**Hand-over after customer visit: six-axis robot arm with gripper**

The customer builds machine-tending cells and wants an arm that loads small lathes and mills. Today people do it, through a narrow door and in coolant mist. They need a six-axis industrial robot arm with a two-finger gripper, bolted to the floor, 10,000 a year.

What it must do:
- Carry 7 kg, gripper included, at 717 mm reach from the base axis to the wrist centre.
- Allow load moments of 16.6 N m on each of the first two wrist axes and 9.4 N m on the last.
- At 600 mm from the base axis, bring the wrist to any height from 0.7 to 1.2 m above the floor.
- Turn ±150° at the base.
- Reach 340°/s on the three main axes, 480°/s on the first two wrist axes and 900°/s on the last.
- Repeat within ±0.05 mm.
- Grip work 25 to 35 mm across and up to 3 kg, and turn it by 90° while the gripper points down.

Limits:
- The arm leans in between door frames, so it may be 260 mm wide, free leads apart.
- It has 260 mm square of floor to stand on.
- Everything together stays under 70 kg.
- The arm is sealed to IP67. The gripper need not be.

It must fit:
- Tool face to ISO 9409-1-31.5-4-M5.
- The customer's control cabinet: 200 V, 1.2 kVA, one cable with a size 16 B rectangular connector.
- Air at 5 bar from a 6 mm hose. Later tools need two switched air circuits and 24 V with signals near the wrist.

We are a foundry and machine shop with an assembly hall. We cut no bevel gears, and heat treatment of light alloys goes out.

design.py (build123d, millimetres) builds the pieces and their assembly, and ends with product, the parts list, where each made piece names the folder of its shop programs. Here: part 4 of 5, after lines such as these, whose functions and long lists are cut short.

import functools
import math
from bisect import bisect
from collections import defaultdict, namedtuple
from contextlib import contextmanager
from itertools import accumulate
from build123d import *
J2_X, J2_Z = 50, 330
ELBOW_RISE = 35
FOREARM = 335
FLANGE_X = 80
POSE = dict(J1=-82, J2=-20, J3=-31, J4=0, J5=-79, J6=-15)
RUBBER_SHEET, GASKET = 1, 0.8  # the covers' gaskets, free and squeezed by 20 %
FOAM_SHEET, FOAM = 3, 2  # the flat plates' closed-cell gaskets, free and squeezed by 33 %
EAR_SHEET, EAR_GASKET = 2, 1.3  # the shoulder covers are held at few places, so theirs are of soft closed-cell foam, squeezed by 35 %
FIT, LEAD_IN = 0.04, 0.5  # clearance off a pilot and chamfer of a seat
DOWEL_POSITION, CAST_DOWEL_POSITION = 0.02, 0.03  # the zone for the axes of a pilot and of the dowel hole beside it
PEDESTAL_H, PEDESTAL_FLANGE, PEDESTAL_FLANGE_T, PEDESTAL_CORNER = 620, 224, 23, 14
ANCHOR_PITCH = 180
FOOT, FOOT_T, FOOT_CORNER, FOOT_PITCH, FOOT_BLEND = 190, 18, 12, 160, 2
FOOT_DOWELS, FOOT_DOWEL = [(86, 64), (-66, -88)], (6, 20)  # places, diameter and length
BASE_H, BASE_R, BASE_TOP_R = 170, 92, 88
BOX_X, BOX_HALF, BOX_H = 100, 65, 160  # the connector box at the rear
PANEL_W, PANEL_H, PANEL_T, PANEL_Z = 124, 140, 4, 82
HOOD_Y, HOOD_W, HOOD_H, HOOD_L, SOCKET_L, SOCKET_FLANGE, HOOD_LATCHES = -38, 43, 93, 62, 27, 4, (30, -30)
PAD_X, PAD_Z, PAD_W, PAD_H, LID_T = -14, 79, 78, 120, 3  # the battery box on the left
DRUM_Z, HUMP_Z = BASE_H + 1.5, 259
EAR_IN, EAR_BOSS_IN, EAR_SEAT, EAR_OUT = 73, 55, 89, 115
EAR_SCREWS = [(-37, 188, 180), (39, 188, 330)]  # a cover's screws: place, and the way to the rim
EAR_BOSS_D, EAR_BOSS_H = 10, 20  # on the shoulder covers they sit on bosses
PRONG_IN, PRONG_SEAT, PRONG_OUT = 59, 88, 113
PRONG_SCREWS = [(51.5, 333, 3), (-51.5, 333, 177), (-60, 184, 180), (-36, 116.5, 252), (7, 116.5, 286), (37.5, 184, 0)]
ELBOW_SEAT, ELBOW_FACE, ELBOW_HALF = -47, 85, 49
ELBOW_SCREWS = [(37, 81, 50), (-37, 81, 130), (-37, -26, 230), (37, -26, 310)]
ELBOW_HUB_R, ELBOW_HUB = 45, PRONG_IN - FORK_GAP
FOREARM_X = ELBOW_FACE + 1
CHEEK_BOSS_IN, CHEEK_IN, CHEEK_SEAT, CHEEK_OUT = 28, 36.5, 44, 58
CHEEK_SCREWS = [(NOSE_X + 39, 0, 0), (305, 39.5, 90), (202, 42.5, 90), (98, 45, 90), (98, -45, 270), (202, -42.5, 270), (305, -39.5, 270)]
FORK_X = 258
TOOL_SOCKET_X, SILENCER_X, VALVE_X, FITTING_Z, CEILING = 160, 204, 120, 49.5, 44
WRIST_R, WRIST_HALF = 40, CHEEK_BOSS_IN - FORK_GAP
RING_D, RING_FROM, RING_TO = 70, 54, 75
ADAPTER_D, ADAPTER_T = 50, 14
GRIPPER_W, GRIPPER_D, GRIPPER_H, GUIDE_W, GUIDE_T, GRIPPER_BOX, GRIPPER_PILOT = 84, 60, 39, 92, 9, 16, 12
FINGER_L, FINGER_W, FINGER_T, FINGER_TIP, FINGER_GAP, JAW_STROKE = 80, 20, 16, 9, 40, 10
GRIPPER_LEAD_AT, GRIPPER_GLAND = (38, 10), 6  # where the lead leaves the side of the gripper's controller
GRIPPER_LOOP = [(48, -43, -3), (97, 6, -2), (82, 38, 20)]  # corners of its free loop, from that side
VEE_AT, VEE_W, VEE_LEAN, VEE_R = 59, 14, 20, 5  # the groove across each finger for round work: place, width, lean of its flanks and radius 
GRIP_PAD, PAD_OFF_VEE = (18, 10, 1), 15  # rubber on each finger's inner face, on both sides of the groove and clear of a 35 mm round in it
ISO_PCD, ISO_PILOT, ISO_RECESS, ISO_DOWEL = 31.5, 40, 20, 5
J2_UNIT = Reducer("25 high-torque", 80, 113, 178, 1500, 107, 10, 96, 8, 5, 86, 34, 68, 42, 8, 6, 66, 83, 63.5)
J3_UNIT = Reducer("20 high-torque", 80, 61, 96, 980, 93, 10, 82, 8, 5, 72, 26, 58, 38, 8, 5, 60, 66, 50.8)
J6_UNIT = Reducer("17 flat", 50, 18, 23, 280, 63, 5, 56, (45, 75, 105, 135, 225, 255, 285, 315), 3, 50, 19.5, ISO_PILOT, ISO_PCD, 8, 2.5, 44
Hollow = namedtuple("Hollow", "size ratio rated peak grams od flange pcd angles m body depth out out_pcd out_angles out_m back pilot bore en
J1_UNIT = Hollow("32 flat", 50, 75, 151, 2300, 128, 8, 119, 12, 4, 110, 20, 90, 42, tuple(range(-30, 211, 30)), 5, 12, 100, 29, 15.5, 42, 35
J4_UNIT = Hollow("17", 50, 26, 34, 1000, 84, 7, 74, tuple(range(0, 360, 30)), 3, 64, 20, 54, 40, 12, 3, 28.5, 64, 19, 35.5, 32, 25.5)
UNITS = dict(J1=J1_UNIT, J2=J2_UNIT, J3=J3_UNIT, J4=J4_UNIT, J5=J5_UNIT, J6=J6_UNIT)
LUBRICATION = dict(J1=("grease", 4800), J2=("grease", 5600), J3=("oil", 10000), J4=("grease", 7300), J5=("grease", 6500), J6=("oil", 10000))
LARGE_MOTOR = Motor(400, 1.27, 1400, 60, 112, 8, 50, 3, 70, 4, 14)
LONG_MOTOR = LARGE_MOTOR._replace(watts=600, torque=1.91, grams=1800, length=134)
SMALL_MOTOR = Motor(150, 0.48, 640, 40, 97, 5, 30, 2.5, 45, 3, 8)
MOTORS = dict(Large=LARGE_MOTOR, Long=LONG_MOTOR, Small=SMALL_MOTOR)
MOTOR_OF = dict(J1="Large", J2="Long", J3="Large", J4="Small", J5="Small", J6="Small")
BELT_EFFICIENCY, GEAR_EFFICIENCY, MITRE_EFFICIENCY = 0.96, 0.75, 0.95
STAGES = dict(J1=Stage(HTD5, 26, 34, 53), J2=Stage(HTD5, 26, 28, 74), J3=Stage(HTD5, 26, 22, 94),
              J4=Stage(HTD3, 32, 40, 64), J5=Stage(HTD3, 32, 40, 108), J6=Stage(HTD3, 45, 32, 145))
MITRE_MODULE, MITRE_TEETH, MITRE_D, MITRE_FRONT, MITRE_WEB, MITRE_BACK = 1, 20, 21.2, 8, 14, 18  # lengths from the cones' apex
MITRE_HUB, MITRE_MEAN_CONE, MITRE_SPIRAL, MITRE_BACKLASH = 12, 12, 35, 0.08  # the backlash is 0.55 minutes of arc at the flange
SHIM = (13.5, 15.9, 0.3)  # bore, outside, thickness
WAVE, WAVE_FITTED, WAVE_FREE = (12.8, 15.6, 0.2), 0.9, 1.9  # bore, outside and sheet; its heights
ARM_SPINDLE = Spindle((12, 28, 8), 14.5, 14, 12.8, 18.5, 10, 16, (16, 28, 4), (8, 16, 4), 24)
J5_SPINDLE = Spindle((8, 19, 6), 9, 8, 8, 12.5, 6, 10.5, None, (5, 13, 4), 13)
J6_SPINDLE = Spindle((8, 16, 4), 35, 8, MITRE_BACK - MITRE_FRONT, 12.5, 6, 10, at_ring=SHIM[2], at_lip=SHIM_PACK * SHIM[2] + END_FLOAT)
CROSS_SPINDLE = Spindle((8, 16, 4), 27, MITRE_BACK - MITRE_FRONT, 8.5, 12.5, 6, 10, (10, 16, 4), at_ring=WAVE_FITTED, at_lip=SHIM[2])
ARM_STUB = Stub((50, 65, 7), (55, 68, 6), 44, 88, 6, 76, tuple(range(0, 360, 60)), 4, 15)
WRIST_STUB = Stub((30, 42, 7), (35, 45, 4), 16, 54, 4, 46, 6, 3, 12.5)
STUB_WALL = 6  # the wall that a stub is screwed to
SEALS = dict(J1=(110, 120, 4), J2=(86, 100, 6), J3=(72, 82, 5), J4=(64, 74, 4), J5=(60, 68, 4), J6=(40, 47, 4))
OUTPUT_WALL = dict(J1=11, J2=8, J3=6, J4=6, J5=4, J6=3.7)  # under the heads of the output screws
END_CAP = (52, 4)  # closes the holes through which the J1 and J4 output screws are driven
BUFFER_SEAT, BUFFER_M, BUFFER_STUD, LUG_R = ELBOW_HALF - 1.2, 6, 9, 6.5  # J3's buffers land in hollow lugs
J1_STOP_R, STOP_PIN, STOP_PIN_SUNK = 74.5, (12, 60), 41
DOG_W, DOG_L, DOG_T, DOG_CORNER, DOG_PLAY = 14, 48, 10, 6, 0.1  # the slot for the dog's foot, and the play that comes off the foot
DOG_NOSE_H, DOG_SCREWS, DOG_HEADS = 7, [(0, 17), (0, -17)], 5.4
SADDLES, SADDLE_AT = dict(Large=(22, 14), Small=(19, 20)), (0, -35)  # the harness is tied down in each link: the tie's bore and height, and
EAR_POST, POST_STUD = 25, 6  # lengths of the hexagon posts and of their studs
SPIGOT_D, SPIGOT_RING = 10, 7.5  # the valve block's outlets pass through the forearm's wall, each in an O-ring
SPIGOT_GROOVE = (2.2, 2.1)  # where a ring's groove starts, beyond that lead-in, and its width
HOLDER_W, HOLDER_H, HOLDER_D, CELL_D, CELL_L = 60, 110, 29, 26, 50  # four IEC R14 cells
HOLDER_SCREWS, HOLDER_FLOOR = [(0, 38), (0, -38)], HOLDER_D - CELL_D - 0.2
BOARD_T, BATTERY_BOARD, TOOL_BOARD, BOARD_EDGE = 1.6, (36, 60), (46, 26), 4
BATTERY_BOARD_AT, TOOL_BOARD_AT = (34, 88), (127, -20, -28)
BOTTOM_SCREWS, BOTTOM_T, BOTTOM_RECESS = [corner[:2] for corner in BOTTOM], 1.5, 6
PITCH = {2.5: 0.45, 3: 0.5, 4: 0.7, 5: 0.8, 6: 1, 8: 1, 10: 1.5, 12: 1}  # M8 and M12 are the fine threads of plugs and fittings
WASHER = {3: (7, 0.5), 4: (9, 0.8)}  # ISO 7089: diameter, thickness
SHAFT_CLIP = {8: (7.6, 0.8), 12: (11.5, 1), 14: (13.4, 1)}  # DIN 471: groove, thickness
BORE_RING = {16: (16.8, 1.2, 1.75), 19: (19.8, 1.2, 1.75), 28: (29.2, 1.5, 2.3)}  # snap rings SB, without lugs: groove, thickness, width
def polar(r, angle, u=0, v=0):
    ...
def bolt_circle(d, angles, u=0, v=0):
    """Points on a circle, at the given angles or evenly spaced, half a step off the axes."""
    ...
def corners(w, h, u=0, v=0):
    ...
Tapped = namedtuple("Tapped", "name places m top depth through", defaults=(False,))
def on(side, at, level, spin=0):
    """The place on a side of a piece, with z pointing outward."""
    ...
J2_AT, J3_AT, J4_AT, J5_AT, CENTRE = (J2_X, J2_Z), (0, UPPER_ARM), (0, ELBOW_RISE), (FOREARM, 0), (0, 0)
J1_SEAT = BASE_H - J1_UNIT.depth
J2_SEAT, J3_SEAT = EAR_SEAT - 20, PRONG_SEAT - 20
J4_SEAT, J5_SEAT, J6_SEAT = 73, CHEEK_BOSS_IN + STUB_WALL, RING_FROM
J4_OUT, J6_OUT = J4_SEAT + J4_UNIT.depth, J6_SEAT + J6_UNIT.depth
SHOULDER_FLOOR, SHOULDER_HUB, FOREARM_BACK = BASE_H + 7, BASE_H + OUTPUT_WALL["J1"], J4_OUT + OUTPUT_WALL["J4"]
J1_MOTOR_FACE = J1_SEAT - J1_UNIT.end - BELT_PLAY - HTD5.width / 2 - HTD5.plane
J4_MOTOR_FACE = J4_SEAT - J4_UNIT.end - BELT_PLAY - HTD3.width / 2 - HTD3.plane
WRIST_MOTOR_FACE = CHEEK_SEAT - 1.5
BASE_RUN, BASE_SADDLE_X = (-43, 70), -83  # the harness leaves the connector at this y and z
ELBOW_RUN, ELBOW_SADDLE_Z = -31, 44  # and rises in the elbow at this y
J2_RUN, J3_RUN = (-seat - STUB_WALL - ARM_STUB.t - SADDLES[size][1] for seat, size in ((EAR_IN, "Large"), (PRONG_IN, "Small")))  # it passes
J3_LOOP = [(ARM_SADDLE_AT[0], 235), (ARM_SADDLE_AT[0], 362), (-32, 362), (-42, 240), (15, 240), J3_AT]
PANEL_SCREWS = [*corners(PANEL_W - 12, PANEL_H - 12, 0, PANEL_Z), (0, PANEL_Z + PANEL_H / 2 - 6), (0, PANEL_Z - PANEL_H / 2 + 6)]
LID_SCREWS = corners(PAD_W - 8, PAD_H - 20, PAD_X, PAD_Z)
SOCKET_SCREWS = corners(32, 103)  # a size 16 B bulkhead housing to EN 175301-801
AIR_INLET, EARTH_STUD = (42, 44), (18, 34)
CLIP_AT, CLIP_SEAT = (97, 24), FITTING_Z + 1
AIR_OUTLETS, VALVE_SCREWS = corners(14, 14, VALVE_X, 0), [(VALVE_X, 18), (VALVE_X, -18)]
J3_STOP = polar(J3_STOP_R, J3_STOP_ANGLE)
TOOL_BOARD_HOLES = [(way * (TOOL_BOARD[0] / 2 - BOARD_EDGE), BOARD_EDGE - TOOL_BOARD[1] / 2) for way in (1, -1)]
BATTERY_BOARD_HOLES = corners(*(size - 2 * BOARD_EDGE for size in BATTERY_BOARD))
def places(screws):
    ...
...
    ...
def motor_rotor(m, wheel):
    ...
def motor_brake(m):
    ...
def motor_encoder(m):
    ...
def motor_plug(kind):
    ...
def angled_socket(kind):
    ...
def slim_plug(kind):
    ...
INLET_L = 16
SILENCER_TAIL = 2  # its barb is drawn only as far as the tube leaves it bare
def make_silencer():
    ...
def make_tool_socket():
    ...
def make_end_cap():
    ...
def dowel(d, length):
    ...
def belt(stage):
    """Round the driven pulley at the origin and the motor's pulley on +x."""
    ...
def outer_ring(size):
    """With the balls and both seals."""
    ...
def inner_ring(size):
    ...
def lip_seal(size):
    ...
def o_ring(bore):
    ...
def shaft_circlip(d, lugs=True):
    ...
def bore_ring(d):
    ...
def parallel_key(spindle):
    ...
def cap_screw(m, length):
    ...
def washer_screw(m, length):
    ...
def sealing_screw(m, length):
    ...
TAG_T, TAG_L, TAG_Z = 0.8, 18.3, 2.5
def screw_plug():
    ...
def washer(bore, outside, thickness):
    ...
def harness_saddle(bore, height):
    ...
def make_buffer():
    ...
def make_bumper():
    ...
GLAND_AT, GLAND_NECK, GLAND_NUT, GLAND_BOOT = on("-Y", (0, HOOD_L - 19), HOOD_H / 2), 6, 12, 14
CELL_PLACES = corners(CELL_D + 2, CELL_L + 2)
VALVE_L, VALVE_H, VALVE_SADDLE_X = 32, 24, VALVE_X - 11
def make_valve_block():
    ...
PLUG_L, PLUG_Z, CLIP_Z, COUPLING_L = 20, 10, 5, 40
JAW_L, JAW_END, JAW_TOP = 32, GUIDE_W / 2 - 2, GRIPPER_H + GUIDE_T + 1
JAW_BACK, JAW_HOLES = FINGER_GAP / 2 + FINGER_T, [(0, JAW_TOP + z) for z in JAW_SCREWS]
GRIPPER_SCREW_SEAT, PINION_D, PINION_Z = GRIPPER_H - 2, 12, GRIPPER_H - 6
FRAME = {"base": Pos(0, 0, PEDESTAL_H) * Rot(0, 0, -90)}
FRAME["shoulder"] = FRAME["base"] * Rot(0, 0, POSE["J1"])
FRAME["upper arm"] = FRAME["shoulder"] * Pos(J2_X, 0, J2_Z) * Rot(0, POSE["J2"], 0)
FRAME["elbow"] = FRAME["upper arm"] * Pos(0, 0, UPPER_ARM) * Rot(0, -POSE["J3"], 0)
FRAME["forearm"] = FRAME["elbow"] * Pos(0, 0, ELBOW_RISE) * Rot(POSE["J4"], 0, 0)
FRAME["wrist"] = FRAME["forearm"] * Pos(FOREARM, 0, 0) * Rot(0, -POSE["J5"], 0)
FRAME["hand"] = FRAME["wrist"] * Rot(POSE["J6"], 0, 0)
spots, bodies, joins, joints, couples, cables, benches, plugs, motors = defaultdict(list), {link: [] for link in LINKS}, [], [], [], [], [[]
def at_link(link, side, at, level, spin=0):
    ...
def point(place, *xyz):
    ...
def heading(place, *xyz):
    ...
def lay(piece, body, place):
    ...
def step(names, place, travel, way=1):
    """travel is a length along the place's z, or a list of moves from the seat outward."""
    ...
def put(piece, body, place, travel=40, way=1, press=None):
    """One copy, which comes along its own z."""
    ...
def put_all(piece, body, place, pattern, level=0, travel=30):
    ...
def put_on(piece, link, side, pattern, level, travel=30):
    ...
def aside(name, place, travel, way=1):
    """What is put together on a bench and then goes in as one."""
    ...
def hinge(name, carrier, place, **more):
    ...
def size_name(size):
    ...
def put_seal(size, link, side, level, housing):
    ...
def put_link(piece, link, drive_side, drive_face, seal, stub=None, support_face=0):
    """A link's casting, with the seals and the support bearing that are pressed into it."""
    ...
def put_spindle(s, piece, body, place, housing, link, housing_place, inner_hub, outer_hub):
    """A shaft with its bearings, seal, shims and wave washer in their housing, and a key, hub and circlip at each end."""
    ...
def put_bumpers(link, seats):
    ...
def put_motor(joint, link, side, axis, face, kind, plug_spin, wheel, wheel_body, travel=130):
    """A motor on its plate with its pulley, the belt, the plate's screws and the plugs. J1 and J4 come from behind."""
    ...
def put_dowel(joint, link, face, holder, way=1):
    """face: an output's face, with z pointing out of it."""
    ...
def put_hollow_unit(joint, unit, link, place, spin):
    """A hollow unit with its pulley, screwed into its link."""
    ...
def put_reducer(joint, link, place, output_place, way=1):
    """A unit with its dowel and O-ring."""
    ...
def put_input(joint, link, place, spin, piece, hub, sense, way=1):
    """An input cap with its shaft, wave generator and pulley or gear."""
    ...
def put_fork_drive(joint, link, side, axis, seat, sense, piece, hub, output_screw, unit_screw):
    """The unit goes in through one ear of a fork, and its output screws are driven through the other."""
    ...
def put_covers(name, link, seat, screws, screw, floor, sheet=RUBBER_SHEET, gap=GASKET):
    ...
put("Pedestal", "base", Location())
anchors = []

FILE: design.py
for anchor in corners(ANCHOR_PITCH, ANCHOR_PITCH):
    put("Washer M12", "base", Pos(*anchor, PEDESTAL_FLANGE_T), [(0, 0, 20), (*anchor, 0)])
    anchors.append(put("Anchor screw", "base", Pos(*anchor, PEDESTAL_FLANGE_T + 2.5), [(0, 0, 50), (*anchor, 0)]))
for dowel_place in FOOT_DOWELS:
    put(f"Dowel {size_name(FOOT_DOWEL)}", "base", at_link("base", "+Z", dowel_place, -DOWEL_SUNK), 20, press="Pedestal-1")
with aside("base", FRAME["base"], 40):
    put("Base", "base", FRAME["base"])
    put("Stop pin", "base", at_link("base", "+Z", STOP_PIN_AT, WELL_FLOOR - STOP_PIN_SUNK), 70, press="Base-1")
    j1_wheel = put_hollow_unit("J1", J1_UNIT, "base", at_link("base", "+Z", CENTRE, J1_SEAT), 0)
    put_motor("J1", "base", "+Z", CENTRE, J1_MOTOR_FACE, "large", 0, j1_wheel, "J1 input", [(0, 0, -25), (15, 0, 0), (0, 0, -130)])
    put("Large harness saddle", "base", FRAME["base"] * BASE_SADDLE, [(0, 0, 10), (0, -20, 0), (0, 0, 90)])
    put("Bottom gasket", "base", at_link("base", "+Z", CENTRE, BOTTOM_RECESS - (FOAM + FOAM_SHEET) / 2), 20, -1)
    put("Bottom plate", "base", at_link("base", "+Z", CENTRE, BOTTOM_RECESS - FOAM - BOTTOM_T), 30, -1)
    put_on("Sealing screw M4x10", "base", "-Z", BOTTOM_SCREWS, FOAM + BOTTOM_T - BOTTOM_RECESS)
put_on("Washer M10", "base", "+Z", corners(FOOT_PITCH, FOOT_PITCH), FOOT_T)
put_on("Screw M10x40", "base", "+Z", corners(FOOT_PITCH, FOOT_PITCH), FOOT_T + 2, 50)

# Shoulder
put("J1 cable tube", "shoulder", at_link("shoulder", "+Z", CENTRE, BASE_H), 70, press="J1 reducer output-1")
with aside("shoulder", FRAME["shoulder"], 40):
    put_link("Shoulder", "shoulder", "-Z", -HUB_Z, SEALS["J1"])
    put_dowel("J1", "shoulder", at_link("shoulder", "+Z", CENTRE, BASE_H), "Shoulder-1", -1)
    put("Stop dog", "shoulder", dog_seat := at_link("shoulder", "-Z", DOG_AT, -DRUM_Z - DOG_T))
    put_all("Screw M5x14", "shoulder", dog_seat, DOG_SCREWS, DOG_T - DOG_HEADS)
    put_bumpers("shoulder", J2_BUMPERS)
put_on("Screw M5x20", "shoulder", "+Z", output_bolts(J1_UNIT), SHOULDER_HUB, 110)
put("End cap", "shoulder", at_link("shoulder", "+Z", CENTRE, HUMP_Z - END_CAP[1]), 20, press="Shoulder-1")

# Upper arm and the J2 drive
with aside("upper arm", FRAME["upper arm"], 160):
    put_link("Upper arm", "upper arm", "+Y", BARREL_LEFT, SEALS["J2"], ARM_STUB, BARREL_RIGHT)
j2_wheel = put_fork_drive("J2", "shoulder", "+Y", J2_AT, J2_SEAT, 1, "Arm input shaft", "J2 pulley", "Screw M6x16", "Screw M5x25")
put("Arm stub", "shoulder", j2_stub := at_link("shoulder", "-Y", J2_AT, EAR_IN + STUB_WALL))
put_all("Screw M4x12", "shoulder", j2_stub, bolts(ARM_STUB), ARM_STUB.t)
put("Large harness saddle", "shoulder", j2_stub * Pos(*SADDLE_AT, ARM_STUB.t))
put_motor("J2", "shoulder", "+Y", J2_AT, EAR_SEAT, "shoulder", 180, j2_wheel, "J2 input")

# Elbow and the J3 drive
with aside("elbow", FRAME["upper arm"], 160):
    put_link("Elbow", "elbow", "+Y", ELBOW_HUB, SEALS["J3"], ARM_STUB, ELBOW_HUB)
    for flank in ("+Y", "-Y"):
        put_on("Buffer", "elbow", flank, [J3_STOP], BUFFER_SEAT)
j3_wheel = put_fork_drive("J3", "upper arm", "+Y", J3_AT, J3_SEAT, -1, "Arm input shaft", "J3 pulley", "Screw M5x14", "Screw M5x25")
put("Arm stub", "upper arm", j3_stub := at_link("upper arm", "-Y", J3_AT, PRONG_IN + STUB_WALL), 60)
put_all("Screw M4x12", "upper arm", j3_stub, bolts(ARM_STUB), ARM_STUB.t, 40)
put("Small harness saddle", "upper arm", FRAME["upper arm"] * ARM_SADDLE)
put_motor("J3", "upper arm", "+Y", J3_AT, PRONG_SEAT, "large", 180, j3_wheel, "J3 input")

# The J4 drive and the forearm, with its valves and tool board
j4_wheel = put_hollow_unit("J4", J4_UNIT, "elbow", at_link("elbow", "+X", J4_AT, J4_SEAT), 0)
put_motor("J4", "elbow", "+X", J4_AT, J4_MOTOR_FACE, "small", 180, j4_wheel, "J4 input", [(0, 0, -2), (-3, 0, 0), (0, 0, -50), (0, 10, 0), (0, 0, -80)])
put("Small harness saddle", "elbow", FRAME["elbow"] * ELBOW_SADDLE, 80)
put("J4 cable tube", "forearm", at_link("forearm", "+X", CENTRE, J4_OUT), 90, press="J4 reducer output-1")
with aside("forearm", at_link("forearm", "+X", CENTRE, 0), 40):
    put_link("Forearm", "forearm", "-X", -FOREARM_X, SEALS["J4"])
    put_dowel("J4", "forearm", at_link("forearm", "+X", CENTRE, J4_OUT), "Forearm-1", -1)
    put_bumpers("forearm", J5_BUMPERS)
put_on("Screw M3x12", "forearm", "+X", output_bolts(J4_UNIT), FOREARM_BACK, 300)
put("End cap", "forearm", at_link("forearm", "+X", CENTRE, FORK_X - END_CAP[1]), 140, press="Forearm-1")
ceiling = at_link("forearm", "+Z", CENTRE, CEILING)
with aside("valve block", ceiling, [(0, 0, -15), (0, 80, 0)]):
    put("Valve block", "forearm", ceiling * Pos(VALVE_X, 0))
    put_all(f"O-ring {SPIGOT_RING}x1.5", "forearm", ceiling, AIR_OUTLETS, SPIGOT_GROOVE[0] + SPIGOT_GROOVE[1] / 2, 10)
    put("Small harness saddle", "forearm", at_link("forearm", "-Z", (VALVE_SADDLE_X, 0), VALVE_H - CEILING, 90))
put_on("Sealing screw M3x10", "forearm", "+Z", VALVE_SCREWS, FITTING_Z)
put_on("Screw plug", "forearm", "+Z", AIR_OUTLETS, FITTING_Z)
put_on("Silencer", "forearm", "+Z", [(SILENCER_X, 0)], FITTING_Z)
put_on("Tool socket", "forearm", "+Z", [(TOOL_SOCKET_X, 0)], FITTING_Z)
put("Tool board", "forearm", tool_board := at_link("forearm", "+Y", TOOL_BOARD_AT[::2], TOOL_BOARD_AT[1], 180), 80)
put_all("Screw M3x8", "forearm", tool_board, TOOL_BOARD_HOLES, BOARD_T, 80)

# Wrist, with the J5 drive and the J6 cross shaft
with aside("wrist", at_link("forearm", "+X", CENTRE, 0), 110):
    put_link("Wrist", "wrist", "-Y", WRIST_HALF, SEALS["J5"], WRIST_STUB, WRIST_HALF)
    put_on("Screw plug", "wrist", "-X", [CENTRE], WRIST_R - 2)
j5_wheel = put_fork_drive("J5", "forearm", "-Y", J5_AT, J5_SEAT, 1, "J5 input shaft", "J5 pulley", "Screw M3x10", "Screw M3x14")
wrist_stub = at_link("forearm", "+Y", J5_AT, J5_SEAT)
cross = at_link("wrist", "+Y", CENTRE, 0)
with aside("wrist stub", wrist_stub, 60):
    cross_gear, j6_wheel = put_spindle(CROSS_SPINDLE, "Cross shaft", "cross shaft", cross * Pos(0, 0, MITRE_BACK), "Wrist stub", "forearm", wrist_stub,
                                       ("Left mitre gear", cross, -1), ("J6 pulley", cross * Pos(0, 0, MITRE_BACK + CROSS_SPINDLE.span), 1))
put_all("Screw M3x10", "forearm", wrist_stub, bolts(WRIST_STUB), WRIST_STUB.t)
hinge("cross shaft", "wrist", cross)  # its bearings sit in the forearm's stub on the J5 axis; its turn is counted against the wrist

# The J6 drive and the tool flange
j6_unit = at_link("wrist", "-X", CENTRE, -J6_SEAT)
j6_gear = put_input("J6", "wrist", j6_unit, 0, "J6 input shaft", "Right mitre gear", -1, -1)
benches[-1][-1].update(at=j6_unit.position, lead=round(math.tau * MITRE_MEAN_CONE / math.tan(math.radians(MITRE_SPIRAL))))  # the spiral teeth turn as they slide into mesh
couples.append({"follows": "cross shaft", "drive": "J6 input", "ratio": 1, "between": [cross_gear, j6_gear]})
put_reducer("J6", "wrist", j6_unit, at_link("hand", "-X", CENTRE, -J6_SEAT), -1)
put("Wrist ring", "wrist", at_link("wrist", "+X", CENTRE, RING_FROM))
put_on("Screw M3x35", "wrist", "+X", bolts(J6_UNIT), RING_TO - RING_HEADS, 50)
put_seal(SEALS["J6"], "wrist", "+X", RING_FROM + RING_SEAL, "Wrist ring-1")
put("Tool flange", "hand", at_link("hand", "+X", CENTRE, J6_OUT))
put_on("Screw M2.5x8", "hand", "+X", output_bolts(J6_UNIT), J6_OUT + OUTPUT_WALL["J6"])
put_motor("J5", "forearm", "-Y", J5_AT, WRIST_MOTOR_FACE, "small", -90, j5_wheel, "J5 input")
put_motor("J6", "forearm", "+Y", J5_AT, WRIST_MOTOR_FACE, "small", -90, j6_wheel, "cross shaft")

# Covers, connector plate and batteries
for flank in ("+Y", "-Y"):
    put_on("Post M4x25", "shoulder", flank, CROWN_SCREWS, EAR_IN + STUB_WALL + ARM_STUB.t)
put_covers("shoulder", "shoulder", EAR_SEAT, EAR_SCREWS, "Screw M4x30", EAR_BOSS_H, EAR_SHEET, EAR_GASKET)
for flank in ("+Y", "-Y"):
    put_on("Sealing screw M4x10", "shoulder", flank, CROWN_SCREWS, EAR_SEAT + EAR_GASKET + CROWN_FLOOR)
put_covers("arm", "upper arm", PRONG_SEAT, PRONG_SCREWS, "Screw M4x16", COVER_FLOOR[4])
put_covers("forearm", "forearm", CHEEK_SEAT, CHEEK_SCREWS, "Screw M3x10", COVER_FLOOR[3])
put("Elbow gasket", "elbow", elbow_rim := FRAME["elbow"] * ELBOW_RIM.offset(-(GASKET + RUBBER_SHEET) / 2).location)
step([lay("Elbow cover", "elbow", FRAME["elbow"])], elbow_rim, 50)
put_on("Screw M4x16", "elbow", "-X", places(ELBOW_SCREWS), GASKET + COVER_FLOOR[4] - ELBOW_SEAT, 50)
PANEL_FACE = BOX_X + FOAM + PANEL_T
panel = at_link("base", "-X", CENTRE, BOX_X, 180)
put("Connector gasket", "base", panel * Pos(0, 0, (FOAM - FOAM_SHEET) / 2))
put_all("Spacer ring", "base", panel, PANEL_SCREWS)
with aside("connector plate", panel, 40):
    put("Connector plate", "base", panel * Pos(0, 0, FOAM))
    for standoff_at in BOARD_STANDOFFS:
        put("Clinch standoff", "base", at_link("base", "+X", standoff_at, -PANEL_FACE), 20, -1, "Connector plate-1")  # the plate flows into a groove under its head, which isn't drawn
    put("Battery board", "base", battery_board := at_link("base", "+X", BATTERY_BOARD_AT, STANDOFF_H - PANEL_FACE))
    put_all("Screw M3x5", "base", battery_board, BATTERY_BOARD_HOLES, BOARD_T)
    put_on("Earth screw", "base", "-X", [EARTH_STUD], PANEL_FACE)
    put("Earth terminal", "base", earth := at_link("base", "+X", EARTH_STUD, PANEL_T - PANEL_FACE, 180))
    put("Earth nut", "base", earth * Pos(0, 0, TAG_T))
    put_on("Air inlet", "base", "-X", [AIR_INLET], PANEL_FACE)
    put("Bulkhead socket", "base", bulkhead := panel * Pos(-HOOD_Y, PANEL_Z, FOAM + PANEL_T))
    put_all("Screw M4x8", "base", bulkhead, SOCKET_SCREWS, SOCKET_FLANGE)
put_on("Screw M4x12", "base", "-X", PANEL_SCREWS, PANEL_FACE, 40)
hood = bulkhead * Pos(0, 0, SOCKET_L)
gland = hood * GLAND_AT * Pos(0, 0, GLAND_NECK)
step([lay("Connector hood", "base", hood), lay("Hood gland", "base", gland), lay("Hood boot", "base", hood_boot := gland * Pos(0, 0, GLAND_NUT))], hood, 40)
put("Battery holder", "base", holder := at_link("base", "+Y", BATTERY_AT, BATTERY_FLOOR))
put_all("Screw M3x8", "base", holder, HOLDER_SCREWS, HOLDER_FLOOR, 40)
step([lay("Cell", "base", holder * Pos(*at, HOLDER_D - CELL_D / 2 - 0.2) * Rot(90 * (-1) ** k, 0, 0)) for k, at in enumerate(CELL_PLACES)], holder, 40)
put("Battery gasket", "base", at_link("base", "-Y", CENTRE, -(FOOT + FOAM + FOAM_SHEET) / 2), 20, -1)
put("Battery lid", "base", at_link("base", "+Y", BATTERY_AT, FOOT / 2 + FOAM))
put_on("Screw M3x10", "base", "+Y", LID_SCREWS, FOOT / 2 + FOAM + LID_T)

# Gripper
tool = at_link("hand", "+X", CENTRE, FLANGE_X)
with aside("adapter", tool, 40):
    put("Gripper adapter", "hand", tool)
    put(f"Dowel {ISO_DOWEL}x{DOWEL_L}", "hand", tool * Pos(*DOWEL_AT, ADAPTER_T + DOWEL_PROUD - DOWEL_L), 30, press="Gripper adapter-1")
put_all("Screw M5x14", "hand", tool, bolt_circle(ISO_PCD, 4), ADAPTER_T - ADAPTER_CUTS["+Z"][1].depth)
grip = tool * Pos(0, 0, ADAPTER_T)
JAWS = {"left jaw": grip, "right jaw": grip * Rot(0, 0, 180)}
gripper_gland = grip * on("+X", GRIPPER_LEAD_AT, GRIPPER_W / 2)
step([lay("Gripper body", "hand", grip), lay("Gripper controller", "hand", grip), lay("Gripper gland", "hand", gripper_gland), lay("Gripper pinion", "grip", grip),
      *(lay("Gripper jaw", jaw, place) for jaw, place in JAWS.items())], grip, 30)
put_all("Screw M4x45", "hand", grip, GRIPPER_SCREWS, GRIPPER_SCREW_SEAT, 70)
GRIP_TURN = math.floor(math.degrees(2 * JAW_STROKE / PINION_D))
hinge("grip", "hand", grip * Pos(0, 0, PINION_Z), range=[0, GRIP_TURN])
for jaw, jaw_place in JAWS.items():
    step([finger := lay("Finger", jaw, jaw_place * Pos(FINGER_GAP / 2, 0, JAW_TOP) * Rot(90, 0, 0))], jaw_place, 90)
    put_all("Screw M4x14", jaw, jaw_place * on("+X", CENTRE, JAW_BACK), JAW_HOLES)
    for pad_z in (VEE_AT - PAD_OFF_VEE, VEE_AT + PAD_OFF_VEE):
        joins.append([put("Finger pad", jaw, jaw_place * on("-X", (0, JAW_TOP + pad_z), -FINGER_GAP / 2), 15), finger, "glue"])
    joints.append({"name": jaw, "type": "slide", "on": "hand", "moves": jaw, "at": point(jaw_place, JAW_END - JAW_L / 2, 0, GRIPPER_H + 2.5),
                   "axis": heading(jaw_place, -1, 0, 0), "range": [0, JAW_STROKE]})
    couples.append({"follows": jaw, "drive": "grip", "ratio": math.radians(PINION_D / 2), "between": [bodies[jaw][0], "Gripper pinion-1"], "unit": True})
put("Tool plug", "forearm", tool_plug := at_link("forearm", "+Z", (TOOL_SOCKET_X, 0), FITTING_Z + 2.5, 9))
clips = at_link("forearm", "+Z", CLIP_AT, CLIP_SEAT, 5), at_link("forearm", "+Y", (FOREARM - 17, 24), CHEEK_OUT, 45)
coupling = at_link("forearm", "+Y", (FOREARM - 8, -12), CHEEK_OUT, 133)
joins += [[put("Cable clip", "forearm", clips[0]), "Forearm-1", "glue"], [put("Cable clip", "forearm", clips[1]), "Forearm cover-2", "glue"],
          [put("Cable coupling", "forearm", coupling), "Forearm cover-2", "glue"]]


def via(link, *points, place=None):
    """Corners of a cable's way, in a link's coordinates or in those of a place on it."""
    return [(link, point(place or FRAME[link], *p)) for p in points]


def cable(d, finish, bends, slack=False, bundled=0):
    """Straight runs between the corners, joined by arcs of a little over three diameters; a slack cable curves all the way, and at its first, bundled corners a lead bends with the rest."""
    through = [[*bends[0], (bends[1][1] - bends[0][1]).normalized()]]
    for k, ((_, a), (link, b), (_, c)) in enumerate(zip(bends, bends[1:], bends[2:])):
        into, out = (b - a).normalized(), (c - b).normalized()
        reach = max((BUNDLE_BEND if k < bundled else 3.2 * d) * math.tan(math.radians(into.get_angle(out)) / 2), d, 0.49 * slack * min((b - a).length, (c - b).length))
        through += [[link, b - into * reach, into], [link, b + out * reach, out]]
    cables.append({"d": d, "finish": finish, "through": [*through, [*bends[-1], (bends[-1][1] - bends[-2][1]).normalized()]]})


def strand(bends, first, u, v):
    """One cable of a bundle: the bundle's inner corners, moved by u along first and v across it."""
    into = (bends[1][1] - bends[0][1]).normalized()
    shift, moved = first * u + into.cross(first) * v, []
    for (link, b), (_, c) in zip(bends[1:], bends[2:]):
        out = (c - b).normalized()
        lean = shift.dot(out) / (1 + into.dot(out))
        moved.append((link, b + shift - into * lean))
        shift, into = shift - (into + out) * lean, out
    return moved


INSERT_X, BUNDLE_BEND = 10 - PANEL_FACE, 19
TRUNK = (via("base", (INSERT_X - 1, *BASE_RUN), (INSERT_X, *BASE_RUN), (-16, *BASE_RUN), (*polar(2, POSE["J1"] + 90), 98))
         + via("shoulder", (0, 2, 184.5), (0, -56, 184.5), (0, J2_RUN, 238), (J2_X, J2_RUN, 270), (J2_X, J2_RUN, J2_Z))
         + via("upper arm", (0, -30, 0), (-5, -34, 90), (-12, -68, 165), *((x, J3_RUN, z) for x, z in J3_LOOP))
         + via("elbow", (0, ELBOW_RUN, 0), (0, ELBOW_RUN, 78), (-50, -16, 80), (-54, 0, ELBOW_RISE)) + via("forearm", (FOREARM_BACK + 4, 0, 0), (VALVE_X, 0, 0)))

TO_ELBOW, TO_FOREARM = len(TRUNK) - 4, len(TRUNK) - 2  # the corners that a lead follows to get there
POWER, SIGNAL, AIR = "orange plastic", "green plastic", "blue plastic"
# Each lead: its diameter, its sheath and its place in the bundle.
LEADS = {("J2", "Power"): (6, POWER, -6.5, 4.6), ("J2", "Encoder"): (4, SIGNAL, -8.9, 0), ("J3", "Power"): (6, POWER, 7.5, 2.6), ("J3", "Encoder"): (4, SIGNAL, 8, -3),
         ("J4", "Power"): (5, POWER, -1.2, 6.8), ("J4", "Encoder"): (4, SIGNAL, -5.2, -5.3), ("J5", "Power"): (5, POWER, -0.9, -3.4), ("J5", "Encoder"): (4, SIGNAL, 3.6, -4),
         ("J6", "Power"): (5, POWER, -1.3, 1.7), ("J6", "Encoder"): (4, SIGNAL, -5, -1.2), "tool": (4, "#9c9ea3 plastic", 3, 0), "air": (4, AIR, 2.6, 4.2)}


def lead(name, corners_used, branch, start=()):
    """A lead that follows the trunk for some corners and then branches off; the air tube joins it from a start of its own."""
    d, sheath, u, v = LEADS[name]
    forward = heading(FRAME["shoulder"], 1, 0, 0)
    way = strand(TRUNK[4::-1], forward, u, -v)[::-1] + strand(TRUNK[3:], forward, u, v)
    way = [*start, *way[3 if start else 0:corners_used]]
    cable(d, sheath, way + branch, bundled=len(way) - 1)


def motor_lead(joint, kind, corners_used, link, straight, *points):
    lead((joint, kind), corners_used, via(link, *points) + to_plug(joint, kind, link, straight))


def to_plug(joint, kind, link, straight):
    return via(link, (0, 0, straight), (0, 0, 0), place=plugs[joint, kind])


BATTERY_PLUGS, TOOL_PLUGS = dict(cells=(8, 15), encoders=(8, -15)), dict(harness=(9, 7), socket=(-12, 7), valves=(-5, -7))
cable(6, POWER, via("base", (INSERT_X, -40, 52), (-70, -40, 52)) + to_plug("J1", "Power", "base", 28))
cable(4, SIGNAL, via("base", (INSERT_X, -40, 46), (-70, -40, 46)) + to_plug("J1", "Encoder", "base", 30))
motor_lead("J2", "Power", 3, "shoulder", 14, (-6.5, 6.6, 188))
motor_lead("J2", "Encoder", 3, "shoulder", 20, (-8.9, 2, 185.5))
motor_lead("J3", "Power", 8, "upper arm", 18, (5, -8, -8), (0, 6, 60))
motor_lead("J3", "Encoder", 8, "upper arm", 18, (8, -16, -3), (0, -10, 60))
motor_lead("J4", "Power", TO_ELBOW, "elbow", 20)
motor_lead("J4", "Encoder", TO_ELBOW, "elbow", 20)
motor_lead("J5", "Power", TO_FOREARM, "forearm", 8, (119, -0.9, -3.4), (150, 22, -26), (195, 22, -26))
motor_lead("J5", "Encoder", TO_FOREARM, "forearm", 5, (117, 3.6, -4), (146, 27, -23), (194, 28, -23))
motor_lead("J6", "Power", TO_FOREARM, "forearm", 10, (122, -1.3, 1.7))
motor_lead("J6", "Encoder", TO_FOREARM, "forearm", 12, (119, -5, -1.2))
lead("tool", TO_FOREARM, via("forearm", (126, 3, 0), (126, 33, 12)) + via("forearm", (*TOOL_PLUGS["harness"], 52), (*TOOL_PLUGS["harness"], BOARD_T), place=tool_board))
lead("air", TO_FOREARM, via("forearm", (VALVE_X + 12, 2.6, 4.2), (VALVE_X + 12, 2.6, CEILING - VALVE_H)), via("base", (INSERT_X, *AIR_INLET), (34, *AIR_INLET), (34, -4, 70), (6.5, -1.7, 112)))
cable(4, AIR, via("forearm", (VALVE_X + VALVE_L / 2, 11, 28), (180, 11, 28), (SILENCER_X, 0, 28), (SILENCER_X, 0, CEILING - SILENCER_TAIL)))
cable(2, "#9c9ea3 plastic", via("forearm", (*TOOL_PLUGS["valves"], BOARD_T), (*TOOL_PLUGS["valves"], 14), place=tool_board) + via("forearm", (146, -7, 28), (VALVE_X + VALVE_L / 2, -7, 28)))
cable(4, "#9c9ea3 plastic", via("forearm", (*TOOL_PLUGS["socket"], BOARD_T), (*TOOL_PLUGS["socket"], 20), place=tool_board) + via("forearm", (150, 0, 12), (TOOL_SOCKET_X, 0, 30), (TOOL_SOCKET_X, 0, CEILING)))
cable(3, "red plastic", via("base", (*BATTERY_PLUGS["cells"], BOARD_T), (*BATTERY_PLUGS["cells"], 96), place=battery_board) + via("base", (0, BATTERY_FLOOR, 103)))
cable(3, "#9c9ea3 plastic", via("base", (*BATTERY_PLUGS["encoders"], BOARD_T), (*BATTERY_PLUGS["encoders"], 78), place=battery_board) + via("base", (-18, -46, 104), (INSERT_X, -46, 104)))
cable(3, "green plastic", via("base", (TAG_L, 0, TAG_Z), (EARTH_STUD[0] + 49, 0, TAG_Z), place=earth) + via("base", (-76, -49, EARTH_STUD[1]), (-76, -49, 55), (INSERT_X, -49, 55)))
cable(5, "#9c9ea3 plastic", via("forearm", (-PLUG_L, 0, PLUG_Z), (-87, 0, PLUG_Z), place=tool_plug) + via("forearm", (-24, 0, CLIP_Z), (130, 0, CLIP_Z), place=clips[0])
      + via("forearm", (268, 54, 45)) + via("forearm", (-22, 0, CLIP_Z), (30, 0, CLIP_Z), place=clips[1]) + via("forearm", (0, 0, CLIP_Z + 1), place=coupling), True)
# The ranges are the bare arm's. The gripper's free loop follows all of J5 with J6 from -60 to 0, and J6 from -75 to 30 with J5 under -35;
# with this tool the controller's limits are set so, and the loop bends on a radius of 15 or more.
cable(4, "black rubber", via("forearm", (COUPLING_L, 0, CLIP_Z + 1), (COUPLING_L + 38, 0, CLIP_Z + 1), place=coupling)
      + via("hand", *GRIPPER_LOOP, place=grip * Pos(GRIPPER_W / 2, 0)) + via("hand", (0, 0, GRIPPER_GLAND), place=gripper_gland), True)
cable(14, "black rubber", via("base", (0, 0, GLAND_BOOT), (0, 0, GLAND_BOOT + 40), place=hood_boot) + via("base", (-135, 25, -150), (-140, 45, 7 - PEDESTAL_H), (-260, 85, 7 - PEDESTAL_H)), True)
cable(6, "white plastic", via("base", (-PANEL_FACE - INLET_L, *AIR_INLET), (-200, *AIR_INLET), (-192, -44, -10), (-152, 18, -150), (-156, 32, 3 - PEDESTAL_H), (-265, 70, 3 - PEDESTAL_H)), True)


# ================================================================ Parts list
YELLOW, GREY, BLUE, BLACK = "#f0cc0c paint", "#55595e paint", "#24466e paint", "#18181a paint"
SPEEDS = dict(J1=450, J2=380, J3=520, J4=550, J5=545, J6=1000)
WRIST_MOMENTS = dict(J4=16.6, J5=16.6, J6=9.4)
AXES = dict(J1=((0, 0, BASE_H), (0, 0, 1)), J2=((0, 0, 0), (0, 1, 0)), J3=((0, 0, 0), (0, -1, 0)), J4=((J4_OUT, 0, 0), (1, 0, 0)), J5=((0, 0, 0), (0, -1, 0)), J6=((J6_OUT, 0, 0), (1, 0, 0)))
GRIPPER = "electric two-finger gripper with servo motor, gearbox, rack and pinion, brake and controller, 24 V 1 A, 200 N, 10 mm a jaw"
CONNECTOR = "heavy-duty connector 16 B, 72 crimp contacts, 250 V 10 A, with flange gasket, hood, gland and locking levers"


def copies(name, piece):
    return [place * piece for place in spots[name]]


def threads(m, pattern, start, end, male=False, side="+Z"):
    return [{"male": male, "d": m, "pitch": PITCH[m], "from": on(side, at, start).position, "to": on(side, at, end).position} for at in pattern]


def tapped(cuts):
    return [t for side, features in cuts.items() for c in features if isinstance(c, Tapped) for t in threads(c.m, c.places, c.top, c.top - c.depth, side=side)]


def dowel_position(face, pilot, fits, zone=DOWEL_POSITION):
    """The datums are the seating face and the pilot that runs down from it; the first of the other fits is the dowel's hole."""
    on_pilot = (pilot / 2, 0, face - LEAD_IN)
    return {"datums": [(math.hypot(*fits[0][:2]), 0, face), on_pilot], "features": [{"at": fit, "position": zone} for fit in (on_pilot, *fits)]}


def made(material, finish, *names):
    return {name: {"folder": name.lower().replace(" ", "_"), "material": material, "finish": finish} for name in names}


def bought(what, material, finish, grams, tapped_holes=(), **more):
    return {"bought": what, "material": material, "finish": finish, "grams": round(grams, 1), **({"threads": tapped_holes} if tapped_holes else {}), **more}


def ring_grams(size, density):
    return density * math.pi / 4000 * (size[1] ** 2 - size[0] ** 2) * size[2]


def reducer_parts(joint):
    u = UNITS[joint]
    lubricant, rpm = LUBRICATION[joint]
    housing_grams, output_grams, input_grams = (u.grams * share for share in dict(J1=(0.6, 0.34, 0.06), J5=(0.41, 0.41, 0.18)).get(joint, (0.58, 0.3, 0.12)))
    what = f"strain wave reducer, {'hollow' if isinstance(u, Hollow) else 'housed'} unit {u.size} with crossed roller bearing, {u.ratio} to 1, {u.rated} N m mean, {u.peak} N m peak, {rpm} rpm in {lubricant}"
    if isinstance(u, Hollow):
        output = threads(u.out_m, output_bolts(u), u.depth, u.depth - thread_depth(u) - 1)
        third = {f"{joint} reducer input": bought(what, "alloy steel", "bright steel", input_grams, threads(3, bolt_circle(u.end_pcd, 6), -u.end, 7 - u.end))}
    else:
        output = threads(u.out_m, [(x, -y) for x, y in output_bolts(u)], -u.depth, thread_depth(u) - u.depth)
        third = {f"{joint} wave generator": bought(what, "bearing steel", "bright steel", input_grams)}
    return {f"{joint} reducer housing": bought(what, "alloy steel", "grey steel", housing_grams),
            f"{joint} reducer output": bought(what, "bearing steel", "bright steel", output_grams, output), **third}


def motor_parts(size, m):
    what = f"AC servo motor {m.watts} W 200 V, {m.torque} N m, 6000 rpm, {m.face} square, with 24 V spring brake and absolute encoder"
    return {f"{size} motor stator": bought(what, "electrical steel", "black paint", 0.55 * m.grams), f"{size} motor rotor": bought(what, "steel", "bright steel", 0.2 * m.grams),
            f"{size} motor brake": bought(what, "steel", "zinc steel", 0.2 * m.grams),
            f"{size} motor encoder": bought(what, "PBT-GF30", "#c0281e plastic", 0.05 * m.grams)}


def drive(joint):
    """Rated and peak torque are the lesser of what the motor gives through belt and reducer, and what the reducer bears."""
    u, stage = UNITS[joint], STAGES[joint]
    torque = MOTORS[MOTOR_OF[joint]].torque * u.ratio * stage.driven / stage.driver * BELT_EFFICIENCY * GEAR_EFFICIENCY * (MITRE_EFFICIENCY if joint == "J6" else 1)
    return {"joint": joint, "by": motors[joint], "rated": round(min(torque, u.rated), 1), "peak": round(min(3 * torque, u.peak)), "speed": SPEEDS[joint], "brake": True,
            **({"with": "J5"} if joint == "J6" else {})}


def parts_list():
    pieces = {
        **made("cast iron", BLUE, "Pedestal"), **made("aluminium A356", GREY, "Base"), **made("aluminium A356", YELLOW, "Shoulder", "Upper arm", "Elbow", "Forearm", "Wrist"),
        **made("aluminium A380", YELLOW, "Left shoulder cover", "Right shoulder cover", "Left arm cover", "Right arm cover", "Forearm cover", "Elbow cover"),
        **made("rubber NBR", "black rubber", "Arm gasket", "Forearm gasket", "Elbow gasket"), **made("rubber NBR", "#a4a7ac rubber", "Finger pad"),
        **made("foam", "black rubber", "Shoulder gasket", "Connector gasket", "Bottom gasket", "Battery gasket"),
        **made("steel DC01", "zinc steel", "Bottom plate"), **made("structural steel S355", "zinc steel", "Connector plate", "Large motor plate", "Small motor plate", "Shoulder motor plate"),
        **made("aluminium 6061-T6", "aluminium", "Large motor pulley", "Small motor pulley", "J6 motor pulley", "J1 pulley", "J2 pulley", "J3 pulley", "J4 pulley", "J5 pulley", "J6 pulley",
               "J2 input cap", "J3 input cap", "J5 input cap", "J6 input cap", "Finger"),
        **made("aluminium 6061-T6", BLACK, "Wrist ring", "Gripper adapter"),
        **made("alloy steel 42CrMo4", "bright steel", "Arm input shaft", "J5 input shaft", "J6 input shaft", "Cross shaft", "Arm stub", "Wrist stub"),
        **made("steel C45", "nickel", "Tool flange"), **made("alloy steel 42CrMo4", "zinc steel", "Stop pin", "Stop dog"),
        **made("acetal (POM)", "white plastic", "J1 cable tube", "J4 cable tube"), **made("aluminium A380", GREY, "Battery lid"), **made("FR4", "green", "Battery board", "Tool board"),
        "Power plug": bought("motor maker's keyed, latching angled plug for three phases, earth and brake, 6 poles, 250 V 10 A", "PA6", "black plastic", 7),
        "Encoder plug": bought("motor maker's keyed, latching angled encoder plug, screened, 6 poles, 30 V 1 A", "PA6", "black plastic", 5),
        "Power socket": bought("motor maker's latching angled socket for a slim power plug, 6 poles, 250 V 5 A", "PA6", "black plastic", 5),
        "Encoder socket": bought("motor maker's latching angled socket for a slim encoder plug, screened, 6 poles, 30 V 1 A", "PA6", "black plastic", 4),
        "Slim power plug": bought("keyed push-pull round plug, 11 across, for three phases, earth and brake, 6 poles, 250 V 5 A", "PBT-GF30", "black plastic", 4),
        "Slim encoder plug": bought("keyed push-pull round encoder plug, 9 across, screened, 6 poles, 30 V 1 A", "PBT-GF30", "black plastic", 3),
        # Screws, posts, plugs and fittings carry a locking and sealing patch to DIN 267-27, and the flanges of units and stubs are laid in liquid sealant; neither is drawn
        **{name: {"bought": "ISO4762 " + name.split()[1], "finish": "blackened steel"} for name in spots if name.startswith("Screw M")},
        **{name: {"bought": "ORING " + name.split()[1]} for name in spots if name.startswith("O-ring")},
        # An anchor reaches 80 into the floor, and is drawn only down to it
        "Anchor screw": bought("floor anchor screw M12 with socket head, drawn down to the floor", "steel", "blackened steel", 40,
                               [{**threads(12, [CENTRE], -2, -PEDESTAL_FLANGE_T - 2.5, True)[0], "pitch": 1.75}]),
        **{f"Washer screw M{m}x{length}": bought(f"socket screw M{m} x {length} with a captive washer", "steel", "blackened steel", m ** 3 / 30, threads(m, [CENTRE], 0, WASHER[m][1] - length, True))
           for m, length in ((4, 12), (3, 10))},
        **{f"Sealing screw M{m}x10": bought(f"button head socket screw M{m} x 10, self-sealing under its head", "steel", "blackened steel", m * m / 12, threads(m, [CENTRE], 0, -10, True)) for m in (4, 3)},
        "Earth screw": {"bought": "ISO4762 M4x12"}, "Earth nut": {"bought": "ISO10511 M4"}, "Earth terminal": bought("crimp ring terminal M4, 1.5-2.5 mm2", "copper", "tin", 0.8),
        "Spacer ring": bought("spacer ring 4.3 x 7 x 2", "steel", "zinc steel", 0.4), "Screw plug": {"bought": "ISO4026 M5x5"},
        **{name: {"bought": "ISO2338 " + name.split()[1]} for name in spots if name.startswith("Dowel")},
        "Washer M10": {"bought": "ISO7089 M10", "finish": "blackened steel"}, "Washer M12": {"bought": "ISO7089 M12", "finish": "blackened steel"},
        "Clinch standoff": bought("self-clinching standoff M3 x 10, blind thread", "steel", "zinc steel", 0.8, threads(3, [CENTRE], STANDOFF_H, STANDOFF_H - STANDOFF_THREAD)),
        "Post M4x25": bought("hexagon standoff M4 x 25, male and female", "brass", "nickel", 7, threads(4, [CENTRE], 0, -POST_STUD, True) + threads(4, [CENTRE], EAR_POST, EAR_POST - 10)),
        **{f"Key {w}x{length}": bought(f"parallel key DIN 6885 A {w} x {w} x {length}", "steel C45", "bright steel", w * w * length / 130) for w, length in ((4, 10), (2, 6))},
        **{f"Shaft circlip {d}": bought(f"shaft circlip DIN 471 {d} x {t}", "spring steel", "blackened steel", d / 25, flexible=True) for d, (_, t) in SHAFT_CLIP.items()},
        **{f"Bore snap ring {d}": bought(f"bore snap ring SB {d} x {t}, a circlip without lugs", "spring steel", "blackened steel", d / 20, flexible=True) for d, (_, t, _) in BORE_RING.items()},
        **{f"{hand.capitalize()} mitre gear": bought(f"spiral mitre gear of a matched pair, module {MITRE_MODULE}, {MITRE_TEETH} teeth, {hand} hand, hardened and ground teeth, 8 bore with keyway",
                                                     "alloy steel", "ground steel", 14) for hand in ("left", "right")},
        "Bearing shim": bought(f"shim ring {size_name(SHIM)}, chosen from 0.1 to 0.5 thick", "spring steel", "bright steel", ring_grams(SHIM, 7.85)),
        "Wave washer": bought(f"wave spring washer for a 16 bearing, {size_name(WAVE)}, {WAVE_FREE} high when free, 20 N at {WAVE_FITTED}", "spring steel", "bright steel", 0.1, flexible=True),
        "Shaft snap ring 8": bought("shaft snap ring 8 x 0.8, a circlip without lugs", "spring steel", "blackened steel", 0.2, flexible=True),
        **{f"Lip seal {size_name(s)}": bought(f"slim rotary shaft seal {size_name(s)}, NBR", "rubber NBR", "black rubber", ring_grams(s, 1.6))
           for s in (*SEALS.values(), ARM_STUB.seal, WRIST_STUB.seal, ARM_SPINDLE.seal, CROSS_SPINDLE.seal)},
        **{f"Bearing {size_name(s)} {ring} ring": bought(f"sealed deep groove ball bearing {size_name(s)}", "bearing steel", "ground steel", ring_grams(s, share))
           for s in (ARM_SPINDLE.bearing, J5_SPINDLE.bearing, J5_SPINDLE.tail, J6_SPINDLE.bearing, ARM_STUB.bearing, WRIST_STUB.bearing) for ring, share in (("outer", 4.2), ("inner", 1.2))},
        **{f"{joint} belt": bought(f"timing belt HTD {s.profile.pitch}M, {s.profile.width} wide, endless, {s.teeth * s.profile.pitch} long, {s.teeth} teeth", "rubber", "black rubber",
                                   s.teeth * s.profile.pitch ** 2 * s.profile.width / 1300, flexible=True) for joint, s in STAGES.items()},
        "End cap": bought("sealing end cap 52 x 4, rubber on steel", "rubber NBR", YELLOW, 14),  # its 0.7 rubber coat is squeezed by a fifth; coat and steel cup are drawn as one
        **{f"{size} harness saddle": bought(f"cable tie on a saddle with an M4 stud, for a bundle of {bore}", "PA6", "white plastic", 1, threads(4, [CENTRE], 0, -5, True)) for size, (bore, _) in SADDLES.items()},
        "Buffer": bought("stop pin M6 with a hexagon socket, its head sheathed in polyurethane 15 x 9", "steel", "black rubber", 7, threads(BUFFER_M, [CENTRE], 0, -BUFFER_STUD, True)),
        "Bumper": bought("push-in stem bumper 15 x 4, polyurethane 95 Shore A", "TPU", "black rubber", 1),
        "Bulkhead socket": bought(CONNECTOR, "aluminium", "#b9bcc0 paint", 210), "Connector hood": bought(CONNECTOR, "aluminium", "#c9ccd0 paint", 255),
        "Hood gland": bought(CONNECTOR, "brass", "nickel", 32), "Hood boot": bought(CONNECTOR, "PA6", "black plastic", 3),
        "Air inlet": bought("bulkhead push-in air fitting M8 x 1, 6 mm tube outside and 4 mm inside", "brass", "nickel", 14, threads(8, [CENTRE], 0, -10, True)),
        "Silencer": bought("air silencer M5, sintered plastic, with a barb for 4 mm tube", "HDPE", "white plastic", 3, threads(5, [CENTRE], 0, CEILING - FITTING_Z, True)),
        # The valves pass cold compressed air; their coils lose 2 W in all.
        "Valve block": bought("manifold with two 5/2 solenoid valves, 24 V 1 W, 4 mm push-in supply and exhaust, four M5 outlets", "aluminium", "aluminium", 80,
                              threads(3, [(u - VALVE_X, v) for u, v in VALVE_SCREWS], 0, -7) + threads(5, [(u - VALVE_X, v) for u, v in AIR_OUTLETS], FITTING_Z - CEILING, 0)
                              + threads(4, [(VALVE_SADDLE_X - VALVE_X, 0)], -VALVE_H, 6 - VALVE_H)),
        "Tool socket": bought("M12 panel connector, 8 poles, 30 V 2 A", "brass", "nickel", 14, threads(12, [CENTRE], 0, CEILING - FITTING_Z, True) + threads(12, [CENTRE], 2.5, 7, True)),
        "Tool plug": bought("M12 angled cable plug, 8 poles, 30 V 2 A", "PA6", "black plastic", 12, threads(12, [CENTRE], 0, 5.5)),
        "Cable clip": bought("self-adhesive cable clip, 5 mm", "PA6", "black plastic", 1), "Cable coupling": bought("M8 cable coupling, 8 poles, on a self-adhesive foot", "PA6", "black plastic", 12),
        "Battery holder": bought("battery holder for four C cells, 6 V", "PP", "black plastic", 35), "Cell": bought("alkaline cell LR14 (C), 1.5 V", "steel", "#b87333 paint", 65),
        "Gripper body": bought(GRIPPER, "aluminium", BLACK, 520), "Gripper controller": bought(GRIPPER, "aluminium", "white paint", 90), "Gripper gland": bought(GRIPPER, "PA6", "black plastic", 0.3),
        "Gripper pinion": bought(GRIPPER, "steel", "bright steel", 9), "Gripper jaw": bought(GRIPPER, "steel", "bright steel", 55)}
    for size, motor in MOTORS.items():
        pieces.update(motor_parts(size, motor))
    for joint in UNITS:
        pieces.update(reducer_parts(joint))
    for name, cuts in (("Base", BASE_CUTS), ("Elbow", ELBOW_CUTS), ("Forearm", FOREARM_CUTS)):
        pieces[name]["threads"] = tapped(cuts)
    return pieces


if __name__ == "__main__":
    assembly = Compound(children=[
        spots["Pedestal"][0] * make_pedestal(),  # Pedestal-1
        *copies("Washer M12", washer(13, 24, 2.5)),  # Washer M12
        *copies("Anchor screw", cap_screw(12, PEDESTAL_FLANGE_T + 2.5)),  # Anchor screw
        spots["Base"][0] * make_base(),  # Base-1
        spots["Stop pin"][0] * make_stop_pin(),  # Stop pin-1
        spots["J1 reducer housing"][0] * hollow_housing(J1_UNIT),  # J1 reducer housing-1
        spots["J1 reducer output"][0] * hollow_output("J1"),  # J1 reducer output-1
        spots["J1 reducer input"][0] * hollow_input(J1_UNIT),  # J1 reducer input-1
        spots["J1 pulley"][0] * make_j1_pulley(),  # J1 pulley-1
        *copies("Screw M3x16", cap_screw(3, 16)),  # Screw M3x16
        *copies("Screw M4x16", cap_screw(4, 16)),  # Screw M4x16
        *copies("Screw M4x14", cap_screw(4, 14)),  # Screw M4x14
        *copies("Dowel 5x12", dowel(5, 12)),  # Dowel 5x12
        *copies("Dowel 6x20", dowel(*FOOT_DOWEL)),  # Dowel 6x20
        *copies("Large motor stator", motor_case(LARGE_MOTOR)),  # Large motor stator
        *copies("Large motor brake", motor_brake(LARGE_MOTOR)),  # Large motor brake
        *copies("Large motor encoder", motor_encoder(LARGE_MOTOR)),  # Large motor encoder
        *copies("Large motor rotor", motor_rotor(LARGE_MOTOR, PULLEYS["large_motor"])),  # Large motor rotor
        *copies("Large motor plate", make_large_motor_plate()),  # Large motor plate
        *copies("Screw M4x12", cap_screw(4, 12)),  # Screw M4x12
        *copies("Large motor pulley", make_large_motor_pulley()),  # Large motor pulley
        *copies("Shaft circlip 14", shaft_circlip(14)),  # Shaft circlip 14
        *copies("Washer screw M4x12", washer_screw(4, 12)),  # Washer screw M4x12
        spots["J1 belt"][0] * belt(STAGES["J1"]),  # J1 belt-1
        *copies("Power plug", motor_plug("Power")),  # Power plug
        *copies("Encoder plug", motor_plug("Encoder")),  # Encoder plug
        *copies("Large harness saddle", harness_saddle(*SADDLES["Large"])),  # Large harness saddle
        spots["Bottom gasket"][0] * make_bottom_gasket(),  # Bottom gasket-1
        spots["Bottom plate"][0] * make_bottom_plate(),  # Bottom plate-1
        *copies("Sealing screw M4x10", sealing_screw(4, 10)),  # Sealing screw M4x10
        *copies("Washer M10", washer(10.5, 20, 2)),  # Washer M10
        *copies("Screw M10x40", cap_screw(10, 40)),  # Screw M10x40
        *copies("Buffer", make_buffer()),  # Buffer
        *copies("Bumper", make_bumper()),  # Bumper
        *copies("Screw M5x20", cap_screw(5, 20)),  # Screw M5x20
        spots["J1 cable tube"][0] * make_j1_cable_tube(),  # J1 cable tube-1
        spots["Shoulder"][0] * make_shoulder(),  # Shoulder-1
        spots["Stop dog"][0] * make_stop_dog(),  # Stop dog-1
        spots["Lip seal 110x120x4"][0] * lip_seal(SEALS["J1"]),  # Lip seal 110x120x4-1
        *copies("End cap", make_end_cap()),  # End cap
        spots["Upper arm"][0] * make_upper_arm(),  # Upper arm-1
        spots["Lip seal 86x100x6"][0] * lip_seal(SEALS["J2"]),  # Lip seal 86x100x6-1
        *copies("Bearing 50x65x7 outer ring", outer_ring(ARM_STUB.bearing)),  # Bearing 50x65x7 outer ring
        *copies("Bearing 50x65x7 inner ring", inner_ring(ARM_STUB.bearing)),  # Bearing 50x65x7 inner ring

        *copies("Lip seal 55x68x6", lip_seal(ARM_STUB.seal)),  # Lip seal 55x68x6
        spots["J2 reducer housing"][0] * reducer_housing("J2"),  # J2 reducer housing-1
        spots["J2 reducer output"][0] * reducer_output("J2"),  # J2 reducer output-1
        *copies("Screw M6x16", cap_screw(6, 16)),  # Screw M6x16
        spots["O-ring 83x1.5"][0] * o_ring(J2_UNIT.ring),  # O-ring 83x1.5-1
        *copies("Arm input shaft", make_arm_input_shaft()),  # Arm input shaft
        *copies("Bearing 12x28x8 outer ring", outer_ring(ARM_SPINDLE.bearing)),  # Bearing 12x28x8 outer ring
        *copies("Bearing 12x28x8 inner ring", inner_ring(ARM_SPINDLE.bearing)),  # Bearing 12x28x8 inner ring
        *copies("Key 4x10", parallel_key(ARM_SPINDLE)),  # Key 4x10
        spots["J2 input cap"][0] * make_j2_input_cap(),  # J2 input cap-1
        *copies("Bore snap ring 28", bore_ring(28)),  # Bore snap ring 28
        *copies("Lip seal 16x28x4", lip_seal(ARM_SPINDLE.seal)),  # Lip seal 16x28x4
        spots["J2 wave generator"][0] * wave_generator("J2"),  # J2 wave generator-1
        spots["J2 pulley"][0] * make_j2_pulley(),  # J2 pulley-1
        *copies("Shaft circlip 12", shaft_circlip(12)),  # Shaft circlip 12
        *copies("Screw M5x25", cap_screw(5, 25)),  # Screw M5x25
        *copies("Screw plug", screw_plug()),  # Screw plug
        *copies("Arm stub", make_arm_stub()),  # Arm stub
        *copies("Small harness saddle", harness_saddle(*SADDLES["Small"])),  # Small harness saddle
        spots["Shoulder motor plate"][0] * make_shoulder_motor_plate(),  # Shoulder motor plate-1
        spots["Long motor stator"][0] * motor_case(LONG_MOTOR),  # Long motor stator-1
        spots["Long motor brake"][0] * motor_brake(LONG_MOTOR),  # Long motor brake-1
        spots["Long motor encoder"][0] * motor_encoder(LONG_MOTOR),  # Long motor encoder-1
        spots["Long motor rotor"][0] * motor_rotor(LONG_MOTOR, PULLEYS["large_motor"]),  # Long motor rotor-1
        spots["J2 belt"][0] * belt(STAGES["J2"]),  # J2 belt-1
        spots["Elbow"][0] * make_elbow(),  # Elbow-1
        spots["Lip seal 72x82x5"][0] * lip_seal(SEALS["J3"]),  # Lip seal 72x82x5-1
        spots["J3 reducer housing"][0] * reducer_housing("J3"),  # J3 reducer housing-1
        spots["J3 reducer output"][0] * reducer_output("J3"),  # J3 reducer output-1
        *copies("Screw M5x14", cap_screw(5, 14)),  # Screw M5x14
        spots["O-ring 66x1.5"][0] * o_ring(J3_UNIT.ring),  # O-ring 66x1.5-1
        spots["J3 input cap"][0] * make_j3_input_cap(),  # J3 input cap-1
        spots["J3 wave generator"][0] * wave_generator("J3"),  # J3 wave generator-1
        spots["J3 pulley"][0] * make_j3_pulley(),  # J3 pulley-1
        spots["J3 belt"][0] * belt(STAGES["J3"]),  # J3 belt-1
        *copies("Power socket", angled_socket("Power")),  # Power socket
        *copies("Encoder socket", angled_socket("Encoder")),  # Encoder socket
        *copies("Slim power plug", slim_plug("Power")),  # Slim power plug
        *copies("Slim encoder plug", slim_plug("Encoder")),  # Slim encoder plug
        spots["J4 reducer housing"][0] * hollow_housing(J4_UNIT),  # J4 reducer housing-1
        spots["J4 reducer output"][0] * hollow_output("J4"),  # J4 reducer output-1
        spots["J4 reducer input"][0] * hollow_input(J4_UNIT),  # J4 reducer input-1
        spots["J4 pulley"][0] * make_j4_pulley(),  # J4 pulley-1
        *copies("Screw M3x12", cap_screw(3, 12)),  # Screw M3x12
        spots["Dowel 4x10"][0] * dowel(4, 10),  # Dowel 4x10-1
        *copies("Dowel 3x8", dowel(3, 8)),  # Dowel 3x8
        *copies("Small motor stator", motor_case(SMALL_MOTOR)),  # Small motor stator
        *copies("Small motor brake", motor_brake(SMALL_MOTOR)),  # Small motor brake
        *copies("Small motor encoder", motor_encoder(SMALL_MOTOR)),  # Small motor encoder
        *copies("Small motor rotor", motor_rotor(SMALL_MOTOR, PULLEYS["small_motor"])),  # Small motor rotor
        *copies("Screw M3x8", cap_screw(3, 8)),  # Screw M3x8
        *copies("Small motor pulley", make_small_motor_pulley()),  # Small motor pulley
        *copies("Shaft circlip 8", shaft_circlip(8)),  # Shaft circlip 8
        *copies("Washer screw M3x10", washer_screw(3, 10)),  # Washer screw M3x10
        spots["J4 belt"][0] * belt(STAGES["J4"]),  # J4 belt-1
        spots["J4 cable tube"][0] * make_j4_cable_tube(),  # J4 cable tube-1
        spots["Forearm"][0] * make_forearm(),  # Forearm-1
        spots["Lip seal 64x74x4"][0] * lip_seal(SEALS["J4"]),  # Lip seal 64x74x4-1
        spots["Valve block"][0] * make_valve_block(),  # Valve block-1
        *copies("O-ring 7.5x1.5", o_ring(SPIGOT_RING)),  # O-ring 7.5x1.5
        *copies("Sealing screw M3x10", sealing_screw(3, 10)),  # Sealing screw M3x10
        spots["Silencer"][0] * make_silencer(),  # Silencer-1
        spots["Tool socket"][0] * make_tool_socket(),  # Tool socket-1
        spots["Tool board"][0] * make_tool_board(),  # Tool board-1
        spots["Wrist"][0] * make_wrist(),  # Wrist-1
